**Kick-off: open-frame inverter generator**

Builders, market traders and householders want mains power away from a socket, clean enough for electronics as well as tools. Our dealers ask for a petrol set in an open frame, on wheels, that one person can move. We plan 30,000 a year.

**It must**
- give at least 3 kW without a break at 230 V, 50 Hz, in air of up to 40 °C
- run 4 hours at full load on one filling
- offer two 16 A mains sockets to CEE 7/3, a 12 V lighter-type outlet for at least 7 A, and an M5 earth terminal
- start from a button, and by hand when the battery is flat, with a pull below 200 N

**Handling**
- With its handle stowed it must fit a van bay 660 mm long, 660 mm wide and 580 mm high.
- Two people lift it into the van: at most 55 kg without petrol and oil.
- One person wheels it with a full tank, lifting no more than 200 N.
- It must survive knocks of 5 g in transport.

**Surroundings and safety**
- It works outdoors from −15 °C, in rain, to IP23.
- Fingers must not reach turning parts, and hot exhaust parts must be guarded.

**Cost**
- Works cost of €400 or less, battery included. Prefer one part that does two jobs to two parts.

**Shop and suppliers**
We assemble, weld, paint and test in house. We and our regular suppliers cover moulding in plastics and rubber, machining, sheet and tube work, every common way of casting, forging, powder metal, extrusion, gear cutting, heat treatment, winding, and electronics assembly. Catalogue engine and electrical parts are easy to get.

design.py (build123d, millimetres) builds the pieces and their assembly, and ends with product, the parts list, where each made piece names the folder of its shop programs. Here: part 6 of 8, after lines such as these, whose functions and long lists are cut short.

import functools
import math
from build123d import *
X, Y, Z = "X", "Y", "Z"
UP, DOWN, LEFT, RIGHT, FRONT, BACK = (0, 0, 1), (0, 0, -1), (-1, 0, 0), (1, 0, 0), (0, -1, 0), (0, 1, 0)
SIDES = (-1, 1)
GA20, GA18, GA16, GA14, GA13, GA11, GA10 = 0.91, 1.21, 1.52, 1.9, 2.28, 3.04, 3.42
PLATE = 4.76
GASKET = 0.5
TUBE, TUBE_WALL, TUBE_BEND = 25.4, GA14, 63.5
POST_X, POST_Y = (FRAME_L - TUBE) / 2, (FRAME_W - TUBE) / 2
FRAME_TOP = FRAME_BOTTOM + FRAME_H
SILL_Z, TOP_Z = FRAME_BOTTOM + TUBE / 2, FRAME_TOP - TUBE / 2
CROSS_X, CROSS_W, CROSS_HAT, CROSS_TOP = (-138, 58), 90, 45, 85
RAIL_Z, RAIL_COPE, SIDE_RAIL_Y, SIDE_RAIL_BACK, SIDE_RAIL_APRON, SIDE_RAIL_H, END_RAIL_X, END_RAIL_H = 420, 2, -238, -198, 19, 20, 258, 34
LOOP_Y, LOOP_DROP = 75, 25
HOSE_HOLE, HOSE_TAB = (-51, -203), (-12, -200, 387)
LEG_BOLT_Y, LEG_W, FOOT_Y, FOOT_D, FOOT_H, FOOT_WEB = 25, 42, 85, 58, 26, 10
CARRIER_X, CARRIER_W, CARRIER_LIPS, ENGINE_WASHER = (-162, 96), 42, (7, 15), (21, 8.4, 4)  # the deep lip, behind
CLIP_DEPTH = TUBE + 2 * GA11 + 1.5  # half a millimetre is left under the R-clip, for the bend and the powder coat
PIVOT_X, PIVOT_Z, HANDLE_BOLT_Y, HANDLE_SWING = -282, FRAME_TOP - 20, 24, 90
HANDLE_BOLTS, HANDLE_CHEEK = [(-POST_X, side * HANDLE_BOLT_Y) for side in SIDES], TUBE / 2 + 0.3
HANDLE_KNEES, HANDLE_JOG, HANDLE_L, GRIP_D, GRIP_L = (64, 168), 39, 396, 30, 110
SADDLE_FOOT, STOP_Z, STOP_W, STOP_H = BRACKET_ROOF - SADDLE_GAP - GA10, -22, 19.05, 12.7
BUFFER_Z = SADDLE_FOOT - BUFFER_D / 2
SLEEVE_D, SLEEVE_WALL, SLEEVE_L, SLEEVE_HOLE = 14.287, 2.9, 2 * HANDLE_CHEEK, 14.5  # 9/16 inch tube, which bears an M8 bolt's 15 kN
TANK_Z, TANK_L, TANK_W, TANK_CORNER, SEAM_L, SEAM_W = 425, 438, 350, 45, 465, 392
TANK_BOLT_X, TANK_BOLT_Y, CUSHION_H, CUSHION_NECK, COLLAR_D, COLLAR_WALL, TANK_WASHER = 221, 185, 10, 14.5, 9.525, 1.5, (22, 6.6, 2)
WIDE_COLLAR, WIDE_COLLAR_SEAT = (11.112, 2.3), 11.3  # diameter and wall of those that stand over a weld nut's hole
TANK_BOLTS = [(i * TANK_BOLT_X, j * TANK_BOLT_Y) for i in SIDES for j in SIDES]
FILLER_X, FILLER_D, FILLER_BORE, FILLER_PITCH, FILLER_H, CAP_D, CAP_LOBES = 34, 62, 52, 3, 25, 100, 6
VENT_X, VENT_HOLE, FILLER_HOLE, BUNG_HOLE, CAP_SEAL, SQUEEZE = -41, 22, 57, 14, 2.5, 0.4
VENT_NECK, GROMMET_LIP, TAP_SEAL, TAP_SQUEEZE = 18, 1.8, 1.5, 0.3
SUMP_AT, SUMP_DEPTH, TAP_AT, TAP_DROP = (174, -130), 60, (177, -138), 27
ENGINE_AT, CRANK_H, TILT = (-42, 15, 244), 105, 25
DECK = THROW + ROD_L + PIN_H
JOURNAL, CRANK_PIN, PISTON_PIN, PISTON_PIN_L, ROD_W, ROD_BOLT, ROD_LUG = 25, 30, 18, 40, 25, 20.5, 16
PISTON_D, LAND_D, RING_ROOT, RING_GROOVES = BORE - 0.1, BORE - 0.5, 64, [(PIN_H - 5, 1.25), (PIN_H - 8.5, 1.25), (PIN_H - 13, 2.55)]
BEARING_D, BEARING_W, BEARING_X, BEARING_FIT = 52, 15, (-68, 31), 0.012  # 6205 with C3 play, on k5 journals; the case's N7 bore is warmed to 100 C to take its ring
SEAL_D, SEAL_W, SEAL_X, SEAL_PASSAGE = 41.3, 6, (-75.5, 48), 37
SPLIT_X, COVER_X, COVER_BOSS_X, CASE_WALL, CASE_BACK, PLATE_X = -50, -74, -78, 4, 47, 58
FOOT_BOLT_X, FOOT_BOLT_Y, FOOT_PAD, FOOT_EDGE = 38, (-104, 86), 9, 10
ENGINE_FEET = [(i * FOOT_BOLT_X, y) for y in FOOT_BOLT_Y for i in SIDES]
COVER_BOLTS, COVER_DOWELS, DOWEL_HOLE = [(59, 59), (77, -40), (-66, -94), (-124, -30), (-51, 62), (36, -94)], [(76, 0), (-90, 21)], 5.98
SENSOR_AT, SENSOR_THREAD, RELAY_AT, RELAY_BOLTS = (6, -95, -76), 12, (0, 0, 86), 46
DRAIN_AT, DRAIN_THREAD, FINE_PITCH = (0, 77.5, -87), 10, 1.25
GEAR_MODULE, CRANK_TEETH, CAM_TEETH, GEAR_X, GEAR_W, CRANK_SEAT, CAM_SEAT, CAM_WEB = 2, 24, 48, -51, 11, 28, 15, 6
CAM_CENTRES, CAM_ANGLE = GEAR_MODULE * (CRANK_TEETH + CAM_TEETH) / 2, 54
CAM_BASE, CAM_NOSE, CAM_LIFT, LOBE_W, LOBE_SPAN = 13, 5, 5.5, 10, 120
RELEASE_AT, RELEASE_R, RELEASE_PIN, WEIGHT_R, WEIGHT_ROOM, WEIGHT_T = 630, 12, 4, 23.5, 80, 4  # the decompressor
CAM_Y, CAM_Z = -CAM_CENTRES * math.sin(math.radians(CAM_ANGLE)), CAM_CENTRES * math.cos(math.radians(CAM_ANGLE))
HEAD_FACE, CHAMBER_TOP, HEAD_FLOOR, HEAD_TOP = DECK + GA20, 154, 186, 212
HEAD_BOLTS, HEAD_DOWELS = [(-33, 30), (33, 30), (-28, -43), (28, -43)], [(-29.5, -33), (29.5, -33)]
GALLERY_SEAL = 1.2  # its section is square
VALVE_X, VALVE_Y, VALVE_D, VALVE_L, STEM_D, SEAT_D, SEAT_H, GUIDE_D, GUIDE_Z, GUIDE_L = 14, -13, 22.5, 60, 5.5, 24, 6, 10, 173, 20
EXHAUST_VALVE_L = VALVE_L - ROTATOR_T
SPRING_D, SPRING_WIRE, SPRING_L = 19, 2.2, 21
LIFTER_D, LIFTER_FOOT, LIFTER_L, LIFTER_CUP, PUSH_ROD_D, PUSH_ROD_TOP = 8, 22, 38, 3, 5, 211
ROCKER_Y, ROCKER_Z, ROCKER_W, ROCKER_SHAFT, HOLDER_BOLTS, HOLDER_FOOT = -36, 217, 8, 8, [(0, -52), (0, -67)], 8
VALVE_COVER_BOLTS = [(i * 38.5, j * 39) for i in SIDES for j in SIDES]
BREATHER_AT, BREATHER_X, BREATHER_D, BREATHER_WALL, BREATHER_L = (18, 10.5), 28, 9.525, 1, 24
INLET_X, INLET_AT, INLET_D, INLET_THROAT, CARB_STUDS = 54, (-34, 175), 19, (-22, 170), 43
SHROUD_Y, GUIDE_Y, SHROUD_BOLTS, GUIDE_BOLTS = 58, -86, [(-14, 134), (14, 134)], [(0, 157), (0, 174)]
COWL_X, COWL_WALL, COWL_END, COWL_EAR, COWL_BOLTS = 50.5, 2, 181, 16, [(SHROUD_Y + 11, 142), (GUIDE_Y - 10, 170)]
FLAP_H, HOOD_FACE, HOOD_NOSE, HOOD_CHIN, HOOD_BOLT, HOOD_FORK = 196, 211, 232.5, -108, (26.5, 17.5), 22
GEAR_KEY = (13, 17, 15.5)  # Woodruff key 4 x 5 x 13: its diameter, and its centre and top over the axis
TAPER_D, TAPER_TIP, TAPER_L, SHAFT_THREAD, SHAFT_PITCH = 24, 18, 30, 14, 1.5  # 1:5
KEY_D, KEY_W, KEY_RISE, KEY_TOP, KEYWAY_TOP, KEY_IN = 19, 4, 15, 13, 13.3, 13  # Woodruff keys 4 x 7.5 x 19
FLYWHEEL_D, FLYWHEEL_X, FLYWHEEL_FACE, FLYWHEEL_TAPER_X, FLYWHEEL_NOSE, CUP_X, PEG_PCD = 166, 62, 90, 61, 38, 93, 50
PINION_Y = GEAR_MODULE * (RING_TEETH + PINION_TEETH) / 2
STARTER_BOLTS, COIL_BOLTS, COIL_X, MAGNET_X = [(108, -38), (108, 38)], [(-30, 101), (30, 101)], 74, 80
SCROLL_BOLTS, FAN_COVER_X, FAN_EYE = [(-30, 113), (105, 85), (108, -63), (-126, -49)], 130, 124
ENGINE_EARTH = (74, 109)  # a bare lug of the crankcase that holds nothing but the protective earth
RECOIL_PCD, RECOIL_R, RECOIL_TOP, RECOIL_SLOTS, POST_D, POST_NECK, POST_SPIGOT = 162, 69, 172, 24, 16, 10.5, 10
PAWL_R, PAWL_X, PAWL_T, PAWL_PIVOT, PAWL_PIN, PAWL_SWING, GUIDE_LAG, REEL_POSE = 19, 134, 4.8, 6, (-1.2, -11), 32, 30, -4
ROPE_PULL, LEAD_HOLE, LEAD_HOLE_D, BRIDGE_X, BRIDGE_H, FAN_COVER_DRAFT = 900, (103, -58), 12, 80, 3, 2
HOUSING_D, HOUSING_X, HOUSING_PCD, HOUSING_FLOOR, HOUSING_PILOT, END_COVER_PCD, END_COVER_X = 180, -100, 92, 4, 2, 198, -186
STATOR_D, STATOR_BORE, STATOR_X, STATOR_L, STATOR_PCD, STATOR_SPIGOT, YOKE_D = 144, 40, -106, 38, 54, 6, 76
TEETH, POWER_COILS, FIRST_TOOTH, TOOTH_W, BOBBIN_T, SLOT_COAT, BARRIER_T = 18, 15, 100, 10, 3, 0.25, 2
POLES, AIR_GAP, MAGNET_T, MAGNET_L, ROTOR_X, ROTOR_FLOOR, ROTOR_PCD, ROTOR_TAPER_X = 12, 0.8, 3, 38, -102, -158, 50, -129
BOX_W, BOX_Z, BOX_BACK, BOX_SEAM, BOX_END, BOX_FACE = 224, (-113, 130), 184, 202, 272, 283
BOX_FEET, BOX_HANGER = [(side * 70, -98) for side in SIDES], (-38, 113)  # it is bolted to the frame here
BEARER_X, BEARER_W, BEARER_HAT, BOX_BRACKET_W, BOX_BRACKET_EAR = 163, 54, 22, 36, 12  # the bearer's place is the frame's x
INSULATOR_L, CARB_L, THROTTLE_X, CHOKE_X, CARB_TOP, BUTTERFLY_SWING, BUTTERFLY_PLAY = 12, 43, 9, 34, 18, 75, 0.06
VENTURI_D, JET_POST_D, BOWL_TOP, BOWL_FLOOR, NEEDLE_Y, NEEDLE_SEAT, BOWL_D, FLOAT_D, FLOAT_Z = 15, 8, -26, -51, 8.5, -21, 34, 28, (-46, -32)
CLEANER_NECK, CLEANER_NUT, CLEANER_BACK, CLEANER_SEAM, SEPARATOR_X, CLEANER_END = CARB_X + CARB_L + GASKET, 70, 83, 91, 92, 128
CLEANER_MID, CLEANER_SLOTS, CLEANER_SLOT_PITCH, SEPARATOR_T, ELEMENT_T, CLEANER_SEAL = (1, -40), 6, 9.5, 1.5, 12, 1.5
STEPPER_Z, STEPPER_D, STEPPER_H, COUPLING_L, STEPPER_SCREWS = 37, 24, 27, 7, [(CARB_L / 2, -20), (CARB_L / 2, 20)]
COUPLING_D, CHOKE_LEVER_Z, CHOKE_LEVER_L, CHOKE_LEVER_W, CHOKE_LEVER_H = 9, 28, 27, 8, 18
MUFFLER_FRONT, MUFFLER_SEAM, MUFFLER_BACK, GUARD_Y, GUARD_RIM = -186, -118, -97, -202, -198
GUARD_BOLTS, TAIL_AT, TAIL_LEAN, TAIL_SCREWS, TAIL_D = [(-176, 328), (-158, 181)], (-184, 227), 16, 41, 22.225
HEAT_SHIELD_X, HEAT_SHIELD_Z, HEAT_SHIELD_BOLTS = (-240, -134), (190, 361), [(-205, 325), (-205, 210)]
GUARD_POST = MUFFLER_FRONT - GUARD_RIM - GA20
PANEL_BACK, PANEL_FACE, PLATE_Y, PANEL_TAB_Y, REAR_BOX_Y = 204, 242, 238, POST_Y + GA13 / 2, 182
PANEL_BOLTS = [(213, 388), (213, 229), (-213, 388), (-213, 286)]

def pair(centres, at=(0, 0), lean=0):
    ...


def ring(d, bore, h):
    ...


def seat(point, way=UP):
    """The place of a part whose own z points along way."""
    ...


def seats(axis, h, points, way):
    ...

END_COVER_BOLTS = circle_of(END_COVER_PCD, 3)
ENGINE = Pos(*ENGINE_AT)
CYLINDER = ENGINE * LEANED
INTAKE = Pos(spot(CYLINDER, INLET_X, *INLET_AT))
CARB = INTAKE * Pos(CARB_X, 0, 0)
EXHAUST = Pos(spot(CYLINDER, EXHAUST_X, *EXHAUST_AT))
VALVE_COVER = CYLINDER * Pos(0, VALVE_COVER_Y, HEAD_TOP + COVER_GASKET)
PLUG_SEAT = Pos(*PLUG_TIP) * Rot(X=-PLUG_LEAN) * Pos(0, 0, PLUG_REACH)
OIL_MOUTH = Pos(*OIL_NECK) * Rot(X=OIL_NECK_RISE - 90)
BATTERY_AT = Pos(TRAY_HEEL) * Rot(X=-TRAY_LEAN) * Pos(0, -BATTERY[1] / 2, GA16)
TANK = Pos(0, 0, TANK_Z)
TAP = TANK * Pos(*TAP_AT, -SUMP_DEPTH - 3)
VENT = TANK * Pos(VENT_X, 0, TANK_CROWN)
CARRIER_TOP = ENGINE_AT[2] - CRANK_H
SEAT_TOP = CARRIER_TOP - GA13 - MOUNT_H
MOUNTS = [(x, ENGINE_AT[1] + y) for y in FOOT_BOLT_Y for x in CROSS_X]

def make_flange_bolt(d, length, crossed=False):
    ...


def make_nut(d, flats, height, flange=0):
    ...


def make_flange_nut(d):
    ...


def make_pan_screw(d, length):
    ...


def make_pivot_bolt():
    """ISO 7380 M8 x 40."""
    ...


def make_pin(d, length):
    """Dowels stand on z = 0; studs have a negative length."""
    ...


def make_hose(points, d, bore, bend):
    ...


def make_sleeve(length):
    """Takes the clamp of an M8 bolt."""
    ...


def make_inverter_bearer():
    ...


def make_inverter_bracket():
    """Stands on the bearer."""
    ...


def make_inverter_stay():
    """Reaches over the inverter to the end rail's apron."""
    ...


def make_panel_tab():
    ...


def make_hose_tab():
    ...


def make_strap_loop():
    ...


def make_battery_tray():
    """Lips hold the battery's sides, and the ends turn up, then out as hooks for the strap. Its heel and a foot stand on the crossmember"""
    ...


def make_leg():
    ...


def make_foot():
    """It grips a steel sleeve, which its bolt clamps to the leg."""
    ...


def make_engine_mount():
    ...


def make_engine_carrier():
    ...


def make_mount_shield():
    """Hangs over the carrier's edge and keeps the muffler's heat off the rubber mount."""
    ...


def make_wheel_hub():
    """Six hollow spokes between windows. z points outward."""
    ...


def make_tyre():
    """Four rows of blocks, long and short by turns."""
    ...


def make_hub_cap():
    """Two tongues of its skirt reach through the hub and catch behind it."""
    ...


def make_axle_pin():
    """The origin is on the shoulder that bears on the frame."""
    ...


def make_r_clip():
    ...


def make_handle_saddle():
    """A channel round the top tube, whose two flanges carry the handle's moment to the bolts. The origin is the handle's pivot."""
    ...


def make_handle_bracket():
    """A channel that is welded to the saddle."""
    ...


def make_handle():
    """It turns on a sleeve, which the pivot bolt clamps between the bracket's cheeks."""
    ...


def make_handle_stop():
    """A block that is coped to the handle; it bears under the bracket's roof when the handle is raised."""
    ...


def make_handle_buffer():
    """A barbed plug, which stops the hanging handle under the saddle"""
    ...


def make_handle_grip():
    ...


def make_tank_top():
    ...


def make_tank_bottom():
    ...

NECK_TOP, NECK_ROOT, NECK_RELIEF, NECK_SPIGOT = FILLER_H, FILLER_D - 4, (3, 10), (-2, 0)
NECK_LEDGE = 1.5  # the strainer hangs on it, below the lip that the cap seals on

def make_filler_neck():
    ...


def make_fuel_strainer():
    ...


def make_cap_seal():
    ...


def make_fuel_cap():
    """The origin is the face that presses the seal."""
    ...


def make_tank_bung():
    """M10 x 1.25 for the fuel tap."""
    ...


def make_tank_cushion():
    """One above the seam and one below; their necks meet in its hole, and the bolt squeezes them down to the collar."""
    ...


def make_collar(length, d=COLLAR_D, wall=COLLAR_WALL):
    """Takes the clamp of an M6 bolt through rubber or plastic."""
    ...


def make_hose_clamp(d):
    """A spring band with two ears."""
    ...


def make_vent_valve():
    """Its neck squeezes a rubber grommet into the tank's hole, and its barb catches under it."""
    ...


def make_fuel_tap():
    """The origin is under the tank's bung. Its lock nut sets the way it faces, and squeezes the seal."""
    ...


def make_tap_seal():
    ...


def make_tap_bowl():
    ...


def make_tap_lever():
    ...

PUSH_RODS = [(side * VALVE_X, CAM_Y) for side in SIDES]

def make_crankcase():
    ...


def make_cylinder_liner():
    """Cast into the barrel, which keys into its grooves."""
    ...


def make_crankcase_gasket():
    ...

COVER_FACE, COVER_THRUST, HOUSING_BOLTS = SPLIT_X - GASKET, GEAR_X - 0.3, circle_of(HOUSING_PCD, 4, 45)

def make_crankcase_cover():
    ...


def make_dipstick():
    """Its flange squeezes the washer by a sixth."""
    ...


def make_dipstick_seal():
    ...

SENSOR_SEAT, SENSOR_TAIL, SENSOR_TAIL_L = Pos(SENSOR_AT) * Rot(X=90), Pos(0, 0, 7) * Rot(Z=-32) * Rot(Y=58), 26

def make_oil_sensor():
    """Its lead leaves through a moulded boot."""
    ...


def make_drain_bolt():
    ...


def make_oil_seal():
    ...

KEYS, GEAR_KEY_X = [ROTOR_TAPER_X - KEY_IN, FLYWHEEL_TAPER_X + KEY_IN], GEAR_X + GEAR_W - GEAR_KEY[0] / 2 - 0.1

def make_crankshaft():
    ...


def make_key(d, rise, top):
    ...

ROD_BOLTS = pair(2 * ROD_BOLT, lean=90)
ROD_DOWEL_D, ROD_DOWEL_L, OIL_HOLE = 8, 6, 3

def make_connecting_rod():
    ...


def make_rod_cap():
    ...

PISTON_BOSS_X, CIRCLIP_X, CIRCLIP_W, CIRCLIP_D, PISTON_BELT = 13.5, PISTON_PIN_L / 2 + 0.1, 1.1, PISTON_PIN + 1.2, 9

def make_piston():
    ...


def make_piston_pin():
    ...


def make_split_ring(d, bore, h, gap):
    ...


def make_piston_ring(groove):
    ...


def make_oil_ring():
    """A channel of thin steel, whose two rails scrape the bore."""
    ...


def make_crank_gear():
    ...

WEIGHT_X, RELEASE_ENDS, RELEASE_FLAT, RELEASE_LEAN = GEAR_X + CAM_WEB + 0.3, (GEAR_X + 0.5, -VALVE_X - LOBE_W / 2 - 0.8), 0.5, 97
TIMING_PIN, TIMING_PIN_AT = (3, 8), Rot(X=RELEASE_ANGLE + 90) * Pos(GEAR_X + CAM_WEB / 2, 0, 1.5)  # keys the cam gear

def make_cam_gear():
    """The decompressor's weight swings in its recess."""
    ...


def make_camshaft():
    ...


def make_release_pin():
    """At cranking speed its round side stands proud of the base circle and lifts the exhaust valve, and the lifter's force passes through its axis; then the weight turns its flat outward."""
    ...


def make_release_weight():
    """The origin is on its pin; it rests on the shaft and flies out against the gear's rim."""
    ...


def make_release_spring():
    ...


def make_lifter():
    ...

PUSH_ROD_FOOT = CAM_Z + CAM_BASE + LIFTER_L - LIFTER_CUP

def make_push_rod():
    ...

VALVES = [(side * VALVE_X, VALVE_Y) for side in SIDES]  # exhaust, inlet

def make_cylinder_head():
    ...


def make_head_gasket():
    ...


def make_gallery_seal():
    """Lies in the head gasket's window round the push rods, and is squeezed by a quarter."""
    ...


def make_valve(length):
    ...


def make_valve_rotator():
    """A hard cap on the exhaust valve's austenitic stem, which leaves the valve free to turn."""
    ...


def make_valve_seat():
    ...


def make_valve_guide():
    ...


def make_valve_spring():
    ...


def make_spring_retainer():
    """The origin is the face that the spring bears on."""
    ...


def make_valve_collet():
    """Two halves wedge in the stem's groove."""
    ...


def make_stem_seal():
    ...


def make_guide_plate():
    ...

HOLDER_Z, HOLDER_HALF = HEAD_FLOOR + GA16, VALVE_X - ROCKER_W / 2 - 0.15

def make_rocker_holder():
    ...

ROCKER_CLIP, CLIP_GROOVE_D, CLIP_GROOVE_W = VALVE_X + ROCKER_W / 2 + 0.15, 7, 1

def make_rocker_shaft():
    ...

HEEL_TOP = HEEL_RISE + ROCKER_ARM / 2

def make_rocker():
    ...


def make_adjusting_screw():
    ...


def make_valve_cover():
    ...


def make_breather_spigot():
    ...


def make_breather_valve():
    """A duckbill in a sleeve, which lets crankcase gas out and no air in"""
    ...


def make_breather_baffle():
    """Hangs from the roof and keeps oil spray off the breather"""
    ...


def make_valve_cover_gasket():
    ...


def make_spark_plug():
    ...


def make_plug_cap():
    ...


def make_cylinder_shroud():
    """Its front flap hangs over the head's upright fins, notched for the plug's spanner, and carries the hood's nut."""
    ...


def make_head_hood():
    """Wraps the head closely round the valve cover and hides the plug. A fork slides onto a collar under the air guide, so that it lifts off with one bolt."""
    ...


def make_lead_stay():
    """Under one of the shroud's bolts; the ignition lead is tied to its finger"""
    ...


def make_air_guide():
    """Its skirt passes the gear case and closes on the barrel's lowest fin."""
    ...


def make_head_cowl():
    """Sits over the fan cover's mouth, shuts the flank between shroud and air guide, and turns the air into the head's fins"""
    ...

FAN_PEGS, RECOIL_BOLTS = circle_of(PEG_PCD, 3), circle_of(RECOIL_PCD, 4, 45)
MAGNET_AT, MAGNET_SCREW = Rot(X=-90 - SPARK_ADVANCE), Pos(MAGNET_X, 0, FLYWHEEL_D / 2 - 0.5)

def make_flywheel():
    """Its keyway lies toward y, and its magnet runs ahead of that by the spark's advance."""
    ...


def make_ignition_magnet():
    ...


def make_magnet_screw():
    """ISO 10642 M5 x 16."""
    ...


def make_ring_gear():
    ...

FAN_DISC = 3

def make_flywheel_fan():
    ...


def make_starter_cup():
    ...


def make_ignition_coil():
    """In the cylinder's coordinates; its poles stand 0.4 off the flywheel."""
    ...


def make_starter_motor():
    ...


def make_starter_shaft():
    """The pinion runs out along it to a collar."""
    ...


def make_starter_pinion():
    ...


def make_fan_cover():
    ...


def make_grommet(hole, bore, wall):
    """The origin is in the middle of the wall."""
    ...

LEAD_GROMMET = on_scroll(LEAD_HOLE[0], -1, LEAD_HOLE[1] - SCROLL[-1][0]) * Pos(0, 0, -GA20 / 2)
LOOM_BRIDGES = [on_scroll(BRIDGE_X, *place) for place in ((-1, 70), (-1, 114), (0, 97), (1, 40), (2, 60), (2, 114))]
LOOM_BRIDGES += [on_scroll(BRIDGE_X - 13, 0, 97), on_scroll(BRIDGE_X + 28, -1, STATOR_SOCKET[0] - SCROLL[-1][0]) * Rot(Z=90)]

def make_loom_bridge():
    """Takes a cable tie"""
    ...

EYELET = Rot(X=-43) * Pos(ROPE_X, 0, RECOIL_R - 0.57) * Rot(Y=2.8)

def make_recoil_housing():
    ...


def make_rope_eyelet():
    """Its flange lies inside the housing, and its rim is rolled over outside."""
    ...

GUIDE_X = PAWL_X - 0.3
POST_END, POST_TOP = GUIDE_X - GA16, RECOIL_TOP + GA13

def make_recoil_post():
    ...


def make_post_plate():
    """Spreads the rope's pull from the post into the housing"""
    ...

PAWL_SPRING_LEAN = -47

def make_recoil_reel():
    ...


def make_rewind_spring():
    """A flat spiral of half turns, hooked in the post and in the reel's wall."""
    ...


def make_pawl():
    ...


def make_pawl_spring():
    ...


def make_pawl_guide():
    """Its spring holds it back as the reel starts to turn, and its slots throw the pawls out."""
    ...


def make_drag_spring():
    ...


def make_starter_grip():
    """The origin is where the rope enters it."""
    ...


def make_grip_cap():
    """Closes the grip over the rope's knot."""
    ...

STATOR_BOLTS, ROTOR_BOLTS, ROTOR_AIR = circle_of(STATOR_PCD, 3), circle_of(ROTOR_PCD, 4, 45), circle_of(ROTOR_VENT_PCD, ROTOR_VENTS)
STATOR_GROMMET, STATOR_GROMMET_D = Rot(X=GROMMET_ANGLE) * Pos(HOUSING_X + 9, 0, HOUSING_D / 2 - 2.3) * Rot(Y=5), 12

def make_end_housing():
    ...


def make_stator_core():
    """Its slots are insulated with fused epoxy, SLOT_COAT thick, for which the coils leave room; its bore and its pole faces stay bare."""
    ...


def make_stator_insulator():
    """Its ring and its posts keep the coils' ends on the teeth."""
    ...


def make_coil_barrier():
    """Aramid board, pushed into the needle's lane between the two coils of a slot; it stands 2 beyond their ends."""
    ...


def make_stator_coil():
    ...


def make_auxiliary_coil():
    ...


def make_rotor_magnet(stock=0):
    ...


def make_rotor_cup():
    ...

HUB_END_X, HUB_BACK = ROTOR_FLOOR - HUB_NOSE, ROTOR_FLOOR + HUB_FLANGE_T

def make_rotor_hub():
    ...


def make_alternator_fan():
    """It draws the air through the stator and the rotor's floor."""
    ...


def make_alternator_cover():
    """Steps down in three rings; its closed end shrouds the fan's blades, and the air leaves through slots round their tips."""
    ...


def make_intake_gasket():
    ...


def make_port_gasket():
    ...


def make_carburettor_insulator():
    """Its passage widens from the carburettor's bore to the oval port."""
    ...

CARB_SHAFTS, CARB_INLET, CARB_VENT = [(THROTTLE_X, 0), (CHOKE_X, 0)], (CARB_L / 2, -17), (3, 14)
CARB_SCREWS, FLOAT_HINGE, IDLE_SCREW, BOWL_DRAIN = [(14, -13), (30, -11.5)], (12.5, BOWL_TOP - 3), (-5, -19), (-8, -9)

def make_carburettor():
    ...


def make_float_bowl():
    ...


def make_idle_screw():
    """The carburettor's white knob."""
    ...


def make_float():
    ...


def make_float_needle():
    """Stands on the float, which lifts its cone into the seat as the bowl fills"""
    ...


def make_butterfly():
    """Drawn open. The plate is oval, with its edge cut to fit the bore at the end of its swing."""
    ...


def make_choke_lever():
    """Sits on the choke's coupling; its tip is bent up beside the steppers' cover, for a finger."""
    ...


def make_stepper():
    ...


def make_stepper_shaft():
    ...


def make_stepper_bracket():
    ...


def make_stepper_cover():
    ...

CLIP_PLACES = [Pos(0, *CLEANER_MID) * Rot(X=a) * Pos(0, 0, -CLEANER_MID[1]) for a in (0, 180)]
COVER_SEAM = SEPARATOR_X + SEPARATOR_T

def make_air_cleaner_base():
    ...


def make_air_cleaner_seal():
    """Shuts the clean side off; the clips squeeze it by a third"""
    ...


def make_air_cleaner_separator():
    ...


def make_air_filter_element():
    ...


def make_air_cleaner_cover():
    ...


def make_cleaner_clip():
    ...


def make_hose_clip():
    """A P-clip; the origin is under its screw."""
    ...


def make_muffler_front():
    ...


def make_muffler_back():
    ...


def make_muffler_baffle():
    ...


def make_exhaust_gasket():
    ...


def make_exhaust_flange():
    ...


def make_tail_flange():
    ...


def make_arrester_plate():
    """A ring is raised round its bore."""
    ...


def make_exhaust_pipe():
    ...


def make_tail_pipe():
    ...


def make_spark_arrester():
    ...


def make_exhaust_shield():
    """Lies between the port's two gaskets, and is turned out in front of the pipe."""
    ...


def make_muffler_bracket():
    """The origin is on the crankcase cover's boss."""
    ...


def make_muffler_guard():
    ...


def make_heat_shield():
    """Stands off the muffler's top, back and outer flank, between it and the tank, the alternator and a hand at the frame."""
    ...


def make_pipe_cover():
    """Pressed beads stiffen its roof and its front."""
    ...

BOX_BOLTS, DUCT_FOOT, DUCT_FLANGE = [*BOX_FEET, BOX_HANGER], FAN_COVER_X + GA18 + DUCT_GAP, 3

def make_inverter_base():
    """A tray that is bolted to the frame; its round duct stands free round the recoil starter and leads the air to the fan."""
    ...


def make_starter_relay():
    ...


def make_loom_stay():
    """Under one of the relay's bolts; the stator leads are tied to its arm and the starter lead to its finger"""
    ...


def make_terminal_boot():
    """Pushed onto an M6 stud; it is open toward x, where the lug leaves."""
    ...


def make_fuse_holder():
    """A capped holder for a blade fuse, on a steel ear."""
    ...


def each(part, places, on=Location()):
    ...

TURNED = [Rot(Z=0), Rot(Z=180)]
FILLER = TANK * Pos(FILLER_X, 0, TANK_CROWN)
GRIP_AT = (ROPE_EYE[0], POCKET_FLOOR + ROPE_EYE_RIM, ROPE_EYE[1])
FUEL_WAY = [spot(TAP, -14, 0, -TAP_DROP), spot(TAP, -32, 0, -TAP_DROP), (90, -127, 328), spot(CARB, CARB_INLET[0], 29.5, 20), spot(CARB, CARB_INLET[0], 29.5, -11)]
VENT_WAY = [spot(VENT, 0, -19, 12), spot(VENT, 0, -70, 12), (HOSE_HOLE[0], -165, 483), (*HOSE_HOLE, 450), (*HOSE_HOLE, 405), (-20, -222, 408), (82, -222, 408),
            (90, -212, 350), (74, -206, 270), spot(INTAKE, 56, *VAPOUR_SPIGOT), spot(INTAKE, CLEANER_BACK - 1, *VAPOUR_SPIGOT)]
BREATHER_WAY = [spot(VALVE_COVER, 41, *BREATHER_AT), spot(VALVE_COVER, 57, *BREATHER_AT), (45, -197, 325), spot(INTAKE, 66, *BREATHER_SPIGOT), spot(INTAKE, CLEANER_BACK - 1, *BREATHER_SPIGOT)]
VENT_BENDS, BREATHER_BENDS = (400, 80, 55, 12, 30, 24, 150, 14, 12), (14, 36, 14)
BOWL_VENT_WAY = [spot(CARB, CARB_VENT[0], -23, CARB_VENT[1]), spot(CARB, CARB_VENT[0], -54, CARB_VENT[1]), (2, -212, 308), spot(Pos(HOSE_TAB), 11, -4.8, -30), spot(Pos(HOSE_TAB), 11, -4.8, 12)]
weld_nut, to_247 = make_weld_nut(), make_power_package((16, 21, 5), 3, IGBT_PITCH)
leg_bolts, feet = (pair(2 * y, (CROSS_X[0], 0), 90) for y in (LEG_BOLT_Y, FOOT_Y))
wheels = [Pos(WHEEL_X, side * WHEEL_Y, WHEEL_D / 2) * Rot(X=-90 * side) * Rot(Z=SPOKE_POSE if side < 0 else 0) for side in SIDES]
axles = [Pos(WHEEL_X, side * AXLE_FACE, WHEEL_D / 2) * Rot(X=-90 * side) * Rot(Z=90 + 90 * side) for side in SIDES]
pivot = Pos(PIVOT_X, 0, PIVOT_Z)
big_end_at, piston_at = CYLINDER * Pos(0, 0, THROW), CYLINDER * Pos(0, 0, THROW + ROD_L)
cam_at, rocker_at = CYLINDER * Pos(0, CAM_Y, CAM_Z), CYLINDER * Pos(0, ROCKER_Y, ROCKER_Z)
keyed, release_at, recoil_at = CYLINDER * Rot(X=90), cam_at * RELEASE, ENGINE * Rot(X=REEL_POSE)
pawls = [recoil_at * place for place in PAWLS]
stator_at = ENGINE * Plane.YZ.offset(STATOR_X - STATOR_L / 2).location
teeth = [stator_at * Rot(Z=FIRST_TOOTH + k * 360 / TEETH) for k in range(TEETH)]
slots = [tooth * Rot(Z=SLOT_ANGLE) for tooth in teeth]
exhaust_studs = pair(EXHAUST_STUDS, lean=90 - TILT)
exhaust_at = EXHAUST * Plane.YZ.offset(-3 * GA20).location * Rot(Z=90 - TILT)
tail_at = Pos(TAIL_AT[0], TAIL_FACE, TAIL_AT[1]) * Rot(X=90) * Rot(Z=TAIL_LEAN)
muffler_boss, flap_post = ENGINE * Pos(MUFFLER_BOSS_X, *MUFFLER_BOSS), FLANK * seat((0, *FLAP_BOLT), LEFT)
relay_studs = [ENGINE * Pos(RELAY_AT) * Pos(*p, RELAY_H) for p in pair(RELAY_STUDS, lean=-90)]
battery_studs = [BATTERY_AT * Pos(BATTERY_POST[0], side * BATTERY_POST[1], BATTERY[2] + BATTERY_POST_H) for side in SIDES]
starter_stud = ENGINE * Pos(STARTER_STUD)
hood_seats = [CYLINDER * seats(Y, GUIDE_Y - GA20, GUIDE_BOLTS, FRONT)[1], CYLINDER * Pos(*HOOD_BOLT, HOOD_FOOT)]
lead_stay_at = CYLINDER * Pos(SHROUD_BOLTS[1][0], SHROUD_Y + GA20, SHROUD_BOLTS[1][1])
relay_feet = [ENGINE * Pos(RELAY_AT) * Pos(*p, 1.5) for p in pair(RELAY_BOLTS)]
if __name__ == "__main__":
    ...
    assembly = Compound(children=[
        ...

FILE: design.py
        *each(make_panel_tab(), [Pos(x, PANEL_TAB_Y, z) * Rot(Y=180 * (x < 0)) for x, z in PANEL_BOLTS]),  # Panel tab
        *each(weld_nut, seats(Y, PANEL_TAB_Y - GA13, PANEL_BOLTS, FRONT)),  # Tab weld nut
        Pos(HOSE_TAB) * make_hose_tab(),  # Hose tab-1
        *each(make_strap_loop(), [Pos(POST_X, side * LOOP_Y, TOP_Z) for side in SIDES]),  # Strap loop
        BATTERY_AT * make_battery_tray(),  # Battery tray-1
        Pos(BEARER_X, 0, CROSS_TOP) * make_inverter_bearer(),  # Inverter bearer-1
        *each(make_inverter_bracket(), [Pos(BOX_BACK, *at) for at in BOX_FEET], ENGINE),  # Inverter bracket
        ENGINE * Pos(BOX_BACK, *BOX_HANGER) * make_inverter_stay(),  # Inverter stay-1
        *each(weld_nut, seats(X, BOX_BACK - GA11, BOX_BOLTS, LEFT), ENGINE),  # Inverter weld nut
        Pos(CROSS_X[0], 0, FOOT_H) * make_leg(),  # Leg-1
        *each(make_flange_bolt(8, 16), seats(Z, CROSS_TOP, leg_bolts, UP)),  # Leg bolt
        *each(make_flange_nut(8), seats(Z, CROSS_TOP - GA14 - PLATE, leg_bolts, DOWN)),  # Leg nut
        *each(make_foot(), seats(Z, 0, feet, UP)),  # Foot
        *each(make_sleeve(FOOT_WEB), seats(Z, FOOT_H, feet, DOWN)),  # Foot sleeve
        *each(make_flange_bolt(8, 25), seats(Z, FOOT_H - FOOT_WEB, feet, DOWN)),  # Foot bolt
        *each(make_flange_nut(8), seats(Z, FOOT_H + PLATE, feet, UP)),  # Foot nut
        *each(make_engine_mount(), seats(Z, SEAT_TOP, MOUNTS, UP)),  # Engine mount
        *each(make_flange_nut(8), seats(Z, SEAT_TOP - GA13, MOUNTS, DOWN)),  # Seat nut
        Pos(*MOUNTS[0], CARRIER_TOP) * make_mount_shield(),  # Mount shield-1
        *each(make_flange_nut(8), seats(Z, CARRIER_TOP + GA20, MOUNTS[:1], UP) + seats(Z, CARRIER_TOP, MOUNTS[1:], UP)),  # Carrier nut
        *each(make_engine_carrier(), [Pos(0, ENGINE_AT[1] + y, CARRIER_TOP) for y in FOOT_BOLT_Y]),  # Engine carrier
        *each(ring(*ENGINE_WASHER), seats(Z, -CRANK_H - GA13, ENGINE_FEET, DOWN), ENGINE),  # Engine washer
        *each(make_flange_bolt(8, 30), seats(Z, -CRANK_H - GA13 - ENGINE_WASHER[2], ENGINE_FEET, DOWN), ENGINE),  # Engine bolt
        *each(make_flange_nut(8), seats(Z, FOOT_PAD - CRANK_H, ENGINE_FEET, UP), ENGINE),  # Engine nut

        *each(make_wheel_hub(), wheels),  # Wheel hub
        *each(make_tyre(), wheels),  # Tyre
        *each(make_hub_cap(), wheels),  # Hub cap
        *each(make_axle_pin(), axles),  # Axle pin
        *each(make_r_clip(), [axle * Pos(0, 0, -CLIP_DEPTH) for axle in axles]),  # R-clip
        *each(make_sleeve(TUBE), seats(Z, FRAME_TOP, HANDLE_BOLTS, DOWN)),  # Crush sleeve
        pivot * seat((0, -HANDLE_CHEEK, 0), BACK) * make_sleeve(SLEEVE_L),  # Pivot sleeve-1
        pivot * make_handle_saddle(),  # Handle saddle-1
        pivot * make_handle_bracket(),  # Handle bracket-1
        *each(make_flange_bolt(8, 45), seats(Z, FRAME_TOP + GA10, HANDLE_BOLTS, UP)),  # Handle bolt
        *each(make_flange_nut(8), seats(Z, PIVOT_Z + SADDLE_FOOT, HANDLE_BOLTS, DOWN)),  # Handle nut
        pivot * seat((0, -HANDLE_CHEEK - GA11, 0), FRONT) * make_pivot_bolt(),  # Pivot bolt-1
        pivot * seat((0, HANDLE_CHEEK + GA11, 0), BACK) * make_flange_nut(8),  # Pivot nut-1
        pivot * make_handle(),  # Handle-1
        pivot * Pos(0, 0, BUFFER_Z) * make_handle_buffer(),  # Handle buffer-1
        pivot * Pos(0, 0, STOP_Z) * make_handle_stop(),  # Handle stop-1
        pivot * Pos(-HANDLE_JOG, 0, -HANDLE_L) * make_handle_grip(),  # Handle grip-1

        TANK * make_tank_top(),  # Tank top-1
        TANK * make_tank_bottom(),  # Tank bottom-1
        FILLER * make_filler_neck(),  # Filler neck-1
        TAP * make_tank_bung(),  # Tank bung-1
        FILLER * Pos(0, 0, NECK_TOP - NECK_LEDGE) * make_fuel_strainer(),  # Fuel strainer-1
        FILLER * Pos(0, 0, FILLER_H - SQUEEZE) * make_cap_seal(),  # Cap seal-1
        FILLER * Pos(0, 0, FILLER_H - SQUEEZE + CAP_SEAL) * make_fuel_cap(),  # Fuel cap-1
        VENT * Pos(0, 0, -GA20 / 2) * make_grommet(VENT_HOLE, VENT_NECK - 2 * SQUEEZE, GA20),  # Vent grommet-1
        VENT * make_vent_valve(),  # Vent valve-1

        *each(make_tank_cushion(), seats(Z, TANK_Z, TANK_BOLTS, UP) + seats(Z, TANK_Z, TANK_BOLTS, DOWN)),  # Tank cushion
        *each(make_collar(CUSHION_H, *WIDE_COLLAR), seats(Z, RAIL_Z, TANK_BOLTS, UP)),  # Tank collar
        *each(ring(*TANK_WASHER), seats(Z, RAIL_Z + CUSHION_H, TANK_BOLTS, UP)),  # Tank washer
        *each(make_flange_bolt(6, 20), seats(Z, RAIL_Z + CUSHION_H + TANK_WASHER[2], TANK_BOLTS, UP)),  # Tank bolt
        TAP * Pos(0, 0, TAP_SQUEEZE / 2 - TAP_SEAL) * make_tap_seal(),  # Tap seal-1
        TAP * make_fuel_tap(),  # Fuel tap-1
        TAP * make_tap_bowl(),  # Fuel tap bowl-1
        TAP * Pos(0, 0, -TAP_DROP) * make_tap_lever(),  # Fuel tap lever-1

        ENGINE * make_crankcase(),  # Crankcase-1
        CYLINDER * make_cylinder_liner(),  # Cylinder liner-1
        ENGINE * Pos(SPLIT_X - GASKET, 0, 0) * make_crankcase_gasket(),  # Crankcase gasket-1
        ENGINE * make_crankcase_cover(),  # Crankcase cover-1
        *each(make_pin(6, 10), seats(X, SPLIT_X + 5, COVER_DOWELS, LEFT), ENGINE),  # Cover dowel
        *each(make_flange_bolt(8, 40), seats(X, COVER_X, COVER_BOLTS, LEFT), ENGINE),  # Cover bolt
        ENGINE * OIL_MOUTH * make_dipstick(),  # Dipstick-1
        ENGINE * OIL_MOUTH * make_dipstick_seal(),  # Dipstick seal-1
        ENGINE * seat(DRAIN_AT, BACK) * make_drain_bolt(),  # Drain bolt-1
        ENGINE * SENSOR_SEAT * make_oil_sensor(),  # Oil level sensor-1
        *each(ring(BEARING_D, 34, BEARING_W), [seat((x, 0, 0), RIGHT) for x in BEARING_X], ENGINE),  # Main bearing outer ring
        *each(ring(33.6, JOURNAL, BEARING_W), [seat((x, 0, 0), RIGHT) for x in BEARING_X], ENGINE),  # Main bearing inner ring
        *each(make_oil_seal(), [seat((SEAL_X[0], 0, 0), RIGHT), seat((SEAL_X[1] + SEAL_W, 0, 0), LEFT)], ENGINE),  # Oil seal
        CYLINDER * make_crankshaft(),  # Crankshaft-1
        CYLINDER * Pos(GEAR_KEY_X, 0, 0) * make_key(*GEAR_KEY),  # Gear key-1
        CYLINDER * Pos(GEAR_X, 0, 0) * Rot(X=90 + CAM_ANGLE) * make_crank_gear(),  # Crank gear-1
        big_end_at * make_connecting_rod(),  # Connecting rod-1
        *each(ring(ROD_DOWEL_D, 6.3, ROD_DOWEL_L), seats(Z, -ROD_DOWEL_L / 2, ROD_BOLTS, UP), big_end_at),  # Rod dowel
        big_end_at * make_rod_cap(),  # Rod cap-1
        *each(make_flange_bolt(6, 30), seats(Z, -ROD_LUG, ROD_BOLTS, DOWN), big_end_at),  # Rod bolt
        piston_at * make_piston(),  # Piston-1
        piston_at * seat((-PISTON_PIN_L / 2, 0, 0), RIGHT) * make_piston_pin(),  # Piston pin-1
        *each(make_split_ring(CIRCLIP_D, PISTON_PIN - 1, 1, 5), [seat((side * (CIRCLIP_X + 0.05), 0, 0), (side, 0, 0)) for side in SIDES], piston_at),  # Piston circlip
        *each(make_piston_ring(RING_GROOVES[0][1]), [Pos(0, 0, z) * Rot(Z=120 * k) for k, (z, h) in enumerate(RING_GROOVES[:2], 1)], piston_at),  # Compression ring
        piston_at * Pos(0, 0, RING_GROOVES[2][0]) * make_oil_ring(),  # Oil ring-1
        cam_at * make_camshaft(),  # Camshaft-1
        cam_at * TIMING_PIN_AT * make_pin(*TIMING_PIN),  # Timing pin-1
        cam_at * Pos(GEAR_X, 0, 0) * make_cam_gear(),  # Cam gear-1
        release_at * Rot(X=RELEASE_LEAN) * make_release_pin(),  # Release pin-1
        release_at * Pos(WEIGHT_X, 0, 0) * make_release_weight(),  # Release weight-1
        release_at * Plane.YZ.offset(WEIGHT_X + WEIGHT_T + 0.5).location * Rot(Z=180) * make_release_spring(),  # Release spring-1
        *each(make_lifter(), seats(Z, CAM_Z + CAM_BASE, PUSH_RODS, UP), CYLINDER),  # Lifter
        *each(make_push_rod(), seats(Z, PUSH_ROD_FOOT, PUSH_RODS, UP), CYLINDER),  # Push rod

        CYLINDER * Pos(0, 0, DECK) * make_head_gasket(),  # Head gasket-1
        CYLINDER * Pos(0, 0, (DECK + HEAD_FACE - GALLERY_SEAL) / 2) * make_gallery_seal(),  # Gallery seal-1
        *each(make_pin(6, 10), seats(Z, DECK - 5, HEAD_DOWELS, UP), CYLINDER),  # Head dowel
        CYLINDER * make_cylinder_head(),  # Cylinder head-1
        *each(make_flange_bolt(8, 60), seats(Z, HEAD_FLOOR, HEAD_BOLTS, UP), CYLINDER),  # Head bolt
        *each(make_valve_seat(), seats(Z, CHAMBER_TOP, VALVES, UP), CYLINDER),  # Valve seat
        *each(make_valve_guide(), seats(Z, GUIDE_Z, VALVES, UP), CYLINDER),  # Valve guide
        *each(make_stem_seal(), seats(Z, GUIDE_Z + GUIDE_L, VALVES, UP), CYLINDER),  # Stem seal
        CYLINDER * Pos(*VALVES[0], CHAMBER_TOP) * make_valve(EXHAUST_VALVE_L),  # Exhaust valve-1
        CYLINDER * Pos(*VALVES[0], CHAMBER_TOP + EXHAUST_VALVE_L) * make_valve_rotator(),  # Valve rotator-1
        CYLINDER * Pos(*VALVES[1], CHAMBER_TOP) * make_valve(VALVE_L),  # Valve-1
        *each(make_valve_spring(), seats(Z, HEAD_FLOOR, VALVES, UP), CYLINDER),  # Valve spring
        *each(make_spring_retainer(), seats(Z, HEAD_FLOOR + SPRING_L, VALVES, UP), CYLINDER),  # Spring retainer
        *each(make_valve_collet(), [place * half for half in TURNED for place in seats(Z, HEAD_FLOOR + SPRING_L, VALVES, UP)], CYLINDER),  # Valve collet
        CYLINDER * Pos(0, 0, HEAD_FLOOR) * make_guide_plate(),  # Guide plate-1
        CYLINDER * make_rocker_holder(),  # Rocker holder-1
        *each(make_flange_bolt(6, 20), seats(Z, HOLDER_Z + HOLDER_FOOT, HOLDER_BOLTS, UP), CYLINDER),  # Holder bolt
        rocker_at * make_rocker_shaft(),  # Rocker shaft-1
        *each(make_rocker(), [Pos(side * VALVE_X, 0, 0) for side in SIDES], rocker_at),  # Rocker
        *each(make_split_ring(14.3, CLIP_GROOVE_D, 0.9, 5.84), [seat((side * ROCKER_CLIP, 0, 0), (side, 0, 0)) * Rot(Z=180) for side in SIDES], rocker_at),  # Rocker clip
        *each(make_adjusting_screw(), seats(Z, PUSH_ROD_TOP, PUSH_RODS, UP), CYLINDER),  # Adjusting screw
        *each(make_nut(5, 8, 2.7), seats(Z, ROCKER_Z + HEEL_TOP, PUSH_RODS, UP), CYLINDER),  # Adjuster nut
        VALVE_COVER * make_valve_cover_gasket(),  # Valve cover gasket-1
        VALVE_COVER * make_valve_cover(),  # Valve cover-1
        VALVE_COVER * make_breather_baffle(),  # Breather baffle-1
        VALVE_COVER * seat((BREATHER_X, *BREATHER_AT), RIGHT) * make_breather_spigot(),  # Breather spigot-1
        VALVE_COVER * seat((BREATHER_X + BREATHER_L, *BREATHER_AT), RIGHT) * make_breather_valve(),  # Breather valve-1
        *each(make_flange_bolt(6, 12, crossed=True), seats(Z, GA18, VALVE_COVER_BOLTS, UP), VALVE_COVER),  # Valve cover bolt
        CYLINDER * PLUG_SEAT * make_spark_plug(),  # Spark plug-1
        CYLINDER * PLUG_SEAT * make_plug_cap(),  # Plug cap-1
        CYLINDER * make_cylinder_shroud(),  # Cylinder shroud-1
        CYLINDER * make_air_guide(),  # Air guide-1
        *each(weld_nut, seats(X, COWL_X - GA20, COWL_BOLTS, LEFT), CYLINDER),  # Cowl weld nut
        CYLINDER * make_head_cowl(),  # Head cowl-1
        *each(make_collar(DUCT_FLANGE, *WIDE_COLLAR), seats(X, COWL_X, COWL_BOLTS, RIGHT), CYLINDER),  # Cowl collar
        *each(make_flange_bolt(6, 12), seats(X, COWL_X + DUCT_FLANGE, COWL_BOLTS, RIGHT), CYLINDER),  # Cowl bolt
        lead_stay_at * make_lead_stay(),  # Lead stay-1
        *each(make_flange_bolt(6, 12), seats(Y, SHROUD_Y + GA20, SHROUD_BOLTS[:1], BACK) + seats(Y, SHROUD_Y + GA20 + GA16, SHROUD_BOLTS[1:], BACK), CYLINDER),  # Shroud bolt
        CYLINDER * seats(Y, GUIDE_Y - GA20, GUIDE_BOLTS, FRONT)[0] * make_flange_bolt(6, 10),  # Air guide bolt-1
        CYLINDER * make_head_hood(),  # Head hood-1
        CYLINDER * seat((*HOOD_BOLT, FLAP_H), DOWN) * weld_nut,  # Hood weld nut-1
        *each(make_collar(DUCT_FLANGE, *WIDE_COLLAR), hood_seats),  # Hood collar
        *each(make_flange_bolt(6, 12), [place * Pos(Z=DUCT_FLANGE) for place in hood_seats]),  # Hood bolt

        *each(make_key(KEY_D, KEY_RISE, KEY_TOP), [Pos(x, 0, 0) for x in KEYS], CYLINDER),  # Woodruff key
        keyed * make_flywheel(),  # Flywheel-1
        keyed * MAGNET_AT * make_ignition_magnet(),  # Ignition magnet-1
        keyed * MAGNET_AT * MAGNET_SCREW * make_magnet_screw(),  # Magnet screw-1
        ENGINE * Pos(FLYWHEEL_X, 0, 0) * make_ring_gear(),  # Ring gear-1
        CYLINDER * Plane.YZ.offset(FLYWHEEL_FACE).location * make_flywheel_fan(),  # Flywheel fan-1
        CYLINDER * make_starter_cup(),  # Starter cup-1
        *each(make_nut(SHAFT_THREAD, 21, SHAFT_THREAD, 29.9), [seat((HUB_END_X, 0, 0), LEFT), seat((CUP_X + GA14, 0, 0), RIGHT)], ENGINE),  # Shaft nut
        CYLINDER * make_ignition_coil(),  # Ignition coil-1
        *each(make_flange_bolt(6, 20), seats(X, COIL_X + 8, COIL_BOLTS, RIGHT), CYLINDER),  # Coil bolt
        ENGINE * make_starter_motor(),  # Starter motor-1
        ENGINE * Pos(0, PINION_Y, 0) * make_starter_shaft(),  # Starter shaft-1
        ENGINE * Pos(0, PINION_Y, 0) * make_starter_pinion(),  # Starter pinion-1
        *each(make_flange_bolt(6, 16), seats(X, CASE_BACK - 6, STARTER_BOLTS, LEFT), ENGINE),  # Starter bolt
        ENGINE * Pos(RELAY_AT) * make_starter_relay(),  # Starter relay-1
        *each(make_nut(6, 10, 5.2), [*relay_studs, starter_stud, *battery_studs]),  # Terminal nut
        *each(make_terminal_boot(), [stud * Rot(Z=way) for stud, way in zip([*relay_studs, starter_stud, battery_studs[0]], (180, 90, 180, 180))]),  # Terminal boot
        relay_feet[0] * make_fuse_holder(),  # Fuse holder-1
        relay_feet[1] * make_loom_stay(),  # Loom stay-1
        *each(make_flange_bolt(5, 10), [foot * Pos(0, 0, t) for foot, t in zip(relay_feet, (GA20, GA16))]),  # Relay bolt
        ENGINE * make_fan_cover(),  # Fan cover-1
        *each(weld_nut, seats(X, FAN_COVER_X - GA20, RECOIL_BOLTS, LEFT), ENGINE),  # Fan cover weld nut
        *each(make_loom_bridge(), LOOM_BRIDGES, ENGINE),  # Loom bridge
        *each(make_flange_bolt(6, 12), seats(X, PLATE_X + GA20, SCROLL_BOLTS, RIGHT), ENGINE),  # Fan cover bolt
        *each(make_flange_bolt(6, 12), seats(X, PLATE_X, [ENGINE_EARTH], RIGHT), ENGINE),  # Engine earth bolt
        ENGINE * LEAD_GROMMET * make_grommet(LEAD_HOLE_D, 7, GA20),  # Lead grommet-1
        ENGINE * make_recoil_housing(),  # Recoil housing-1
        ENGINE * EYELET * make_rope_eyelet(),  # Rope eyelet-1
        recoil_at * make_recoil_post(),  # Recoil post-1
        ENGINE * seat((RECOIL_TOP, 0, 0), RIGHT) * make_post_plate(),  # Post plate-1
        recoil_at * make_recoil_reel(),  # Recoil reel-1
        recoil_at * make_rewind_spring(),  # Rewind spring-1
        *each(make_pawl(), pawls),  # Pawl
        *each(make_pawl_spring(), [pawl * Plane.YZ.offset(PAWL_T + 0.9).location * Rot(Z=PAWL_SPRING_LEAN) for pawl in pawls]),  # Pawl spring
        recoil_at * make_pawl_guide(),  # Pawl guide-1
        ENGINE * seat((GUIDE_X, 0, 0), RIGHT) * make_drag_spring(),  # Drag spring-1
        ENGINE * seat((POST_END, 0, 0), LEFT) * make_flange_bolt(6, 12),  # Recoil centre bolt-1
        *each(make_flange_bolt(6, 10), seats(X, FAN_COVER_X + GA18, RECOIL_BOLTS, RIGHT), ENGINE),  # Recoil bolt
        Pos(GRIP_AT) * make_starter_grip(),  # Starter grip-1
        Pos(GRIP_AT) * make_grip_cap(),  # Grip cap-1

        ENGINE * make_end_housing(),  # End housing-1
        *each(make_flange_bolt(8, 16), seats(X, COVER_BOSS_X - HOUSING_FLOOR, HOUSING_BOLTS, LEFT), ENGINE),  # Housing bolt
        ENGINE * STATOR_GROMMET * make_grommet(STATOR_GROMMET_D, 7.5, 3),  # Stator grommet-1
        stator_at * make_stator_core(),  # Stator core-1
        *each(make_stator_insulator(), [Rot(X=0), Rot(X=180)], stator_at),  # Stator insulator
        *each(make_coil_barrier(), slots),  # Coil barrier
        *each(make_stator_coil(), teeth[:POWER_COILS]),  # Stator coil
        *each(make_auxiliary_coil(), teeth[POWER_COILS:]),  # Auxiliary coil
        *each(make_flange_bolt(6, 50), seats(X, STATOR_X - STATOR_L, STATOR_BOLTS, LEFT), ENGINE),  # Stator bolt
        keyed * make_rotor_cup(),  # Rotor cup-1
        keyed * make_rotor_hub(),  # Rotor hub-1
        *each(make_rotor_magnet(), [Rot(Z=k * 360 / POLES) for k in range(POLES)], stator_at),  # Rotor magnet
        keyed * seat((ROTOR_FLOOR - GA11, 0, 0), LEFT) * make_alternator_fan(),  # Alternator fan-1
        *each(make_collar(FAN_DISC), seats(X, ROTOR_FLOOR - GA11, ROTOR_BOLTS, LEFT), keyed),  # Fan collar
        *each(make_flange_bolt(6, 12), seats(X, ROTOR_FLOOR - GA11 - FAN_DISC, ROTOR_BOLTS, LEFT), keyed),  # Rotor bolt
        ENGINE * make_alternator_cover(),  # Alternator cover-1
        *each(make_flange_bolt(5, 12), seats(X, HOUSING_X - 3, END_COVER_BOLTS, LEFT), ENGINE),  # Alternator cover bolt

        *each(make_pin(6, -90), seats(X, 81, pair(CARB_STUDS), RIGHT), INTAKE),  # Carburettor stud
        INTAKE * make_port_gasket(),  # Port gasket-1
        INTAKE * Pos(GASKET, 0, 0) * make_carburettor_insulator(),  # Carburettor insulator-1
        *each(make_intake_gasket(), [Pos(x, 0, 0) for x in (-GASKET, CARB_L)], CARB),  # Intake gasket
        CARB * make_carburettor(),  # Carburettor-1
        CARB * make_float_bowl(),  # Float bowl-1
        CARB * Pos(*IDLE_SCREW, 24) * make_idle_screw(),  # Idle screw-1
        CARB * Pos(CARB_L / 2, 0, 0) * make_float(),  # Float-1
        CARB * Pos(CARB_L / 2, NEEDLE_Y, 0) * make_float_needle(),  # Float needle-1
        *each(make_butterfly(), seats(Z, 0, CARB_SHAFTS, UP), CARB),  # Butterfly
        CARB * Pos(CHOKE_X, 0, CHOKE_LEVER_Z) * Rot(Z=-BUTTERFLY_SWING / 2) * make_choke_lever(),  # Choke lever-1
        CARB * Pos(0, 0, STEPPER_Z) * make_stepper_bracket(),  # Stepper bracket-1
        *each(make_stepper(), seats(Z, STEPPER_Z, CARB_SHAFTS, UP), CARB),  # Stepper motor
        *each(make_stepper_shaft(), seats(Z, STEPPER_Z, CARB_SHAFTS, UP), CARB),  # Stepper shaft
        CARB * Pos(0, 0, STEPPER_Z) * make_stepper_cover(),  # Stepper cover-1
        *each(make_pan_screw(4, 10), seats(Z, STEPPER_Z + 2, STEPPER_SCREWS, UP), CARB),  # Stepper screw
        INTAKE * make_air_cleaner_base(),  # Air cleaner base-1
        *each(make_collar(CLEANER_NUT - CLEANER_NECK), seats(X, CLEANER_NECK, pair(CARB_STUDS), RIGHT), INTAKE),  # Air cleaner collar
        *each(make_flange_nut(6), seats(X, CLEANER_NUT, pair(CARB_STUDS), RIGHT), INTAKE),  # Carburettor nut
        INTAKE * Pos((CLEANER_SEAM + SEPARATOR_X - CLEANER_SEAL) / 2, 0, 0) * make_air_cleaner_seal(),  # Air cleaner seal-1
        INTAKE * Pos(SEPARATOR_X, 0, 0) * make_air_cleaner_separator(),  # Air cleaner separator-1
        INTAKE * Pos(COVER_SEAM, 0, 0) * make_air_filter_element(),  # Air filter element-1
        INTAKE * make_air_cleaner_cover(),  # Air cleaner cover-1
        *each(make_cleaner_clip(), CLIP_PLACES, INTAKE),  # Air cleaner clip
        Pos(FUEL_WAY[0]) * make_hose(FUEL_WAY, 9, 4.5, 25),  # Fuel hose-1
        *each(make_hose_clamp(9), [seat(FUEL_WAY[0] - (1, 0, 0), LEFT), seat(FUEL_WAY[-1] + (0, 0, 2), UP)]),  # Hose clamp
        Pos(VENT_WAY[0]) * make_hose(VENT_WAY, 8, 4, VENT_BENDS),  # Vent hose-1
        Pos(BREATHER_WAY[0]) * make_hose(BREATHER_WAY, 13, 9, BREATHER_BENDS),  # Breather hose-1
        Pos(BOWL_VENT_WAY[0]) * make_hose(BOWL_VENT_WAY, 8, 4, 12),  # Bowl vent hose-1
        Pos(HOSE_TAB) * make_hose_clip(),  # Hose clip-1
        Pos(HOSE_TAB) * seat((0, -1, 0), FRONT) * make_pan_screw(4.2, 9.5),  # Hose clip screw-1

        *each(make_pin(8, -30), seats(X, -18, exhaust_studs, LEFT), EXHAUST),  # Exhaust stud
        EXHAUST * Pos(-GA20, 0, 0) * make_exhaust_shield(),  # Exhaust shield-1
        *each(make_exhaust_gasket(), [Pos(0, 0, z) for z in (2 * GA20, 0)], exhaust_at),  # Exhaust gasket
        exhaust_at * Pos(0, 0, -PLATE) * make_exhaust_flange(),  # Exhaust flange-1

        exhaust_at * seat((0, 0, -1), DOWN) * make_exhaust_pipe(),  # Exhaust pipe-1
        *each(make_flange_nut(8), seats(X, -3 * GA20 - PLATE, exhaust_studs, LEFT), EXHAUST),  # Exhaust nut
        make_muffler_front(),  # Muffler front shell-1
        make_muffler_baffle(),  # Muffler baffle-1
        make_muffler_back(),  # Muffler back shell-1
        tail_at * Rot(X=180) * make_tail_pipe(),  # Tail pipe-1
        tail_at * Pos(0, 0, -PLATE) * make_tail_flange(),  # Tail flange-1
        tail_at * make_spark_arrester(),  # Spark arrester-1
        tail_at * Pos(0, 0, GASKET) * make_arrester_plate(),  # Arrester plate-1
        *each(make_pan_screw(5, 10), seats(Z, GASKET + GA18, pair(TAIL_SCREWS), UP), tail_at),  # Arrester screw
        *each(ring(12, 6, GUARD_POST), seats(Y, MUFFLER_FRONT, GUARD_BOLTS, FRONT) + seats(Y, MUFFLER_BACK, HEAT_SHIELD_BOLTS, BACK) + [flap_post]),  # Guard post
        muffler_boss * make_muffler_bracket(),  # Muffler bracket-1
        muffler_boss * seat((-GA13, 0, 0), LEFT) * make_flange_bolt(6, 12),  # Muffler bolt-1
        make_muffler_guard(),  # Muffler guard-1
        make_pipe_cover(),  # Pipe cover-1
        make_heat_shield(),  # Heat shield-1
        *each(make_flange_bolt(6, 10), seats(Y, MUFFLER_BACK + GUARD_POST + GA20, HEAT_SHIELD_BOLTS, BACK) + [flap_post * Pos(0, 0, GUARD_POST + GA20)]),  # Heat shield bolt
        *each(make_flange_bolt(6, 10), [seat((x, GUARD_RIM - under, z), FRONT) for (x, z), under in zip(GUARD_BOLTS, (GA20, 0))]),  # Guard bolt

        ENGINE * make_inverter_base(),  # Inverter base-1
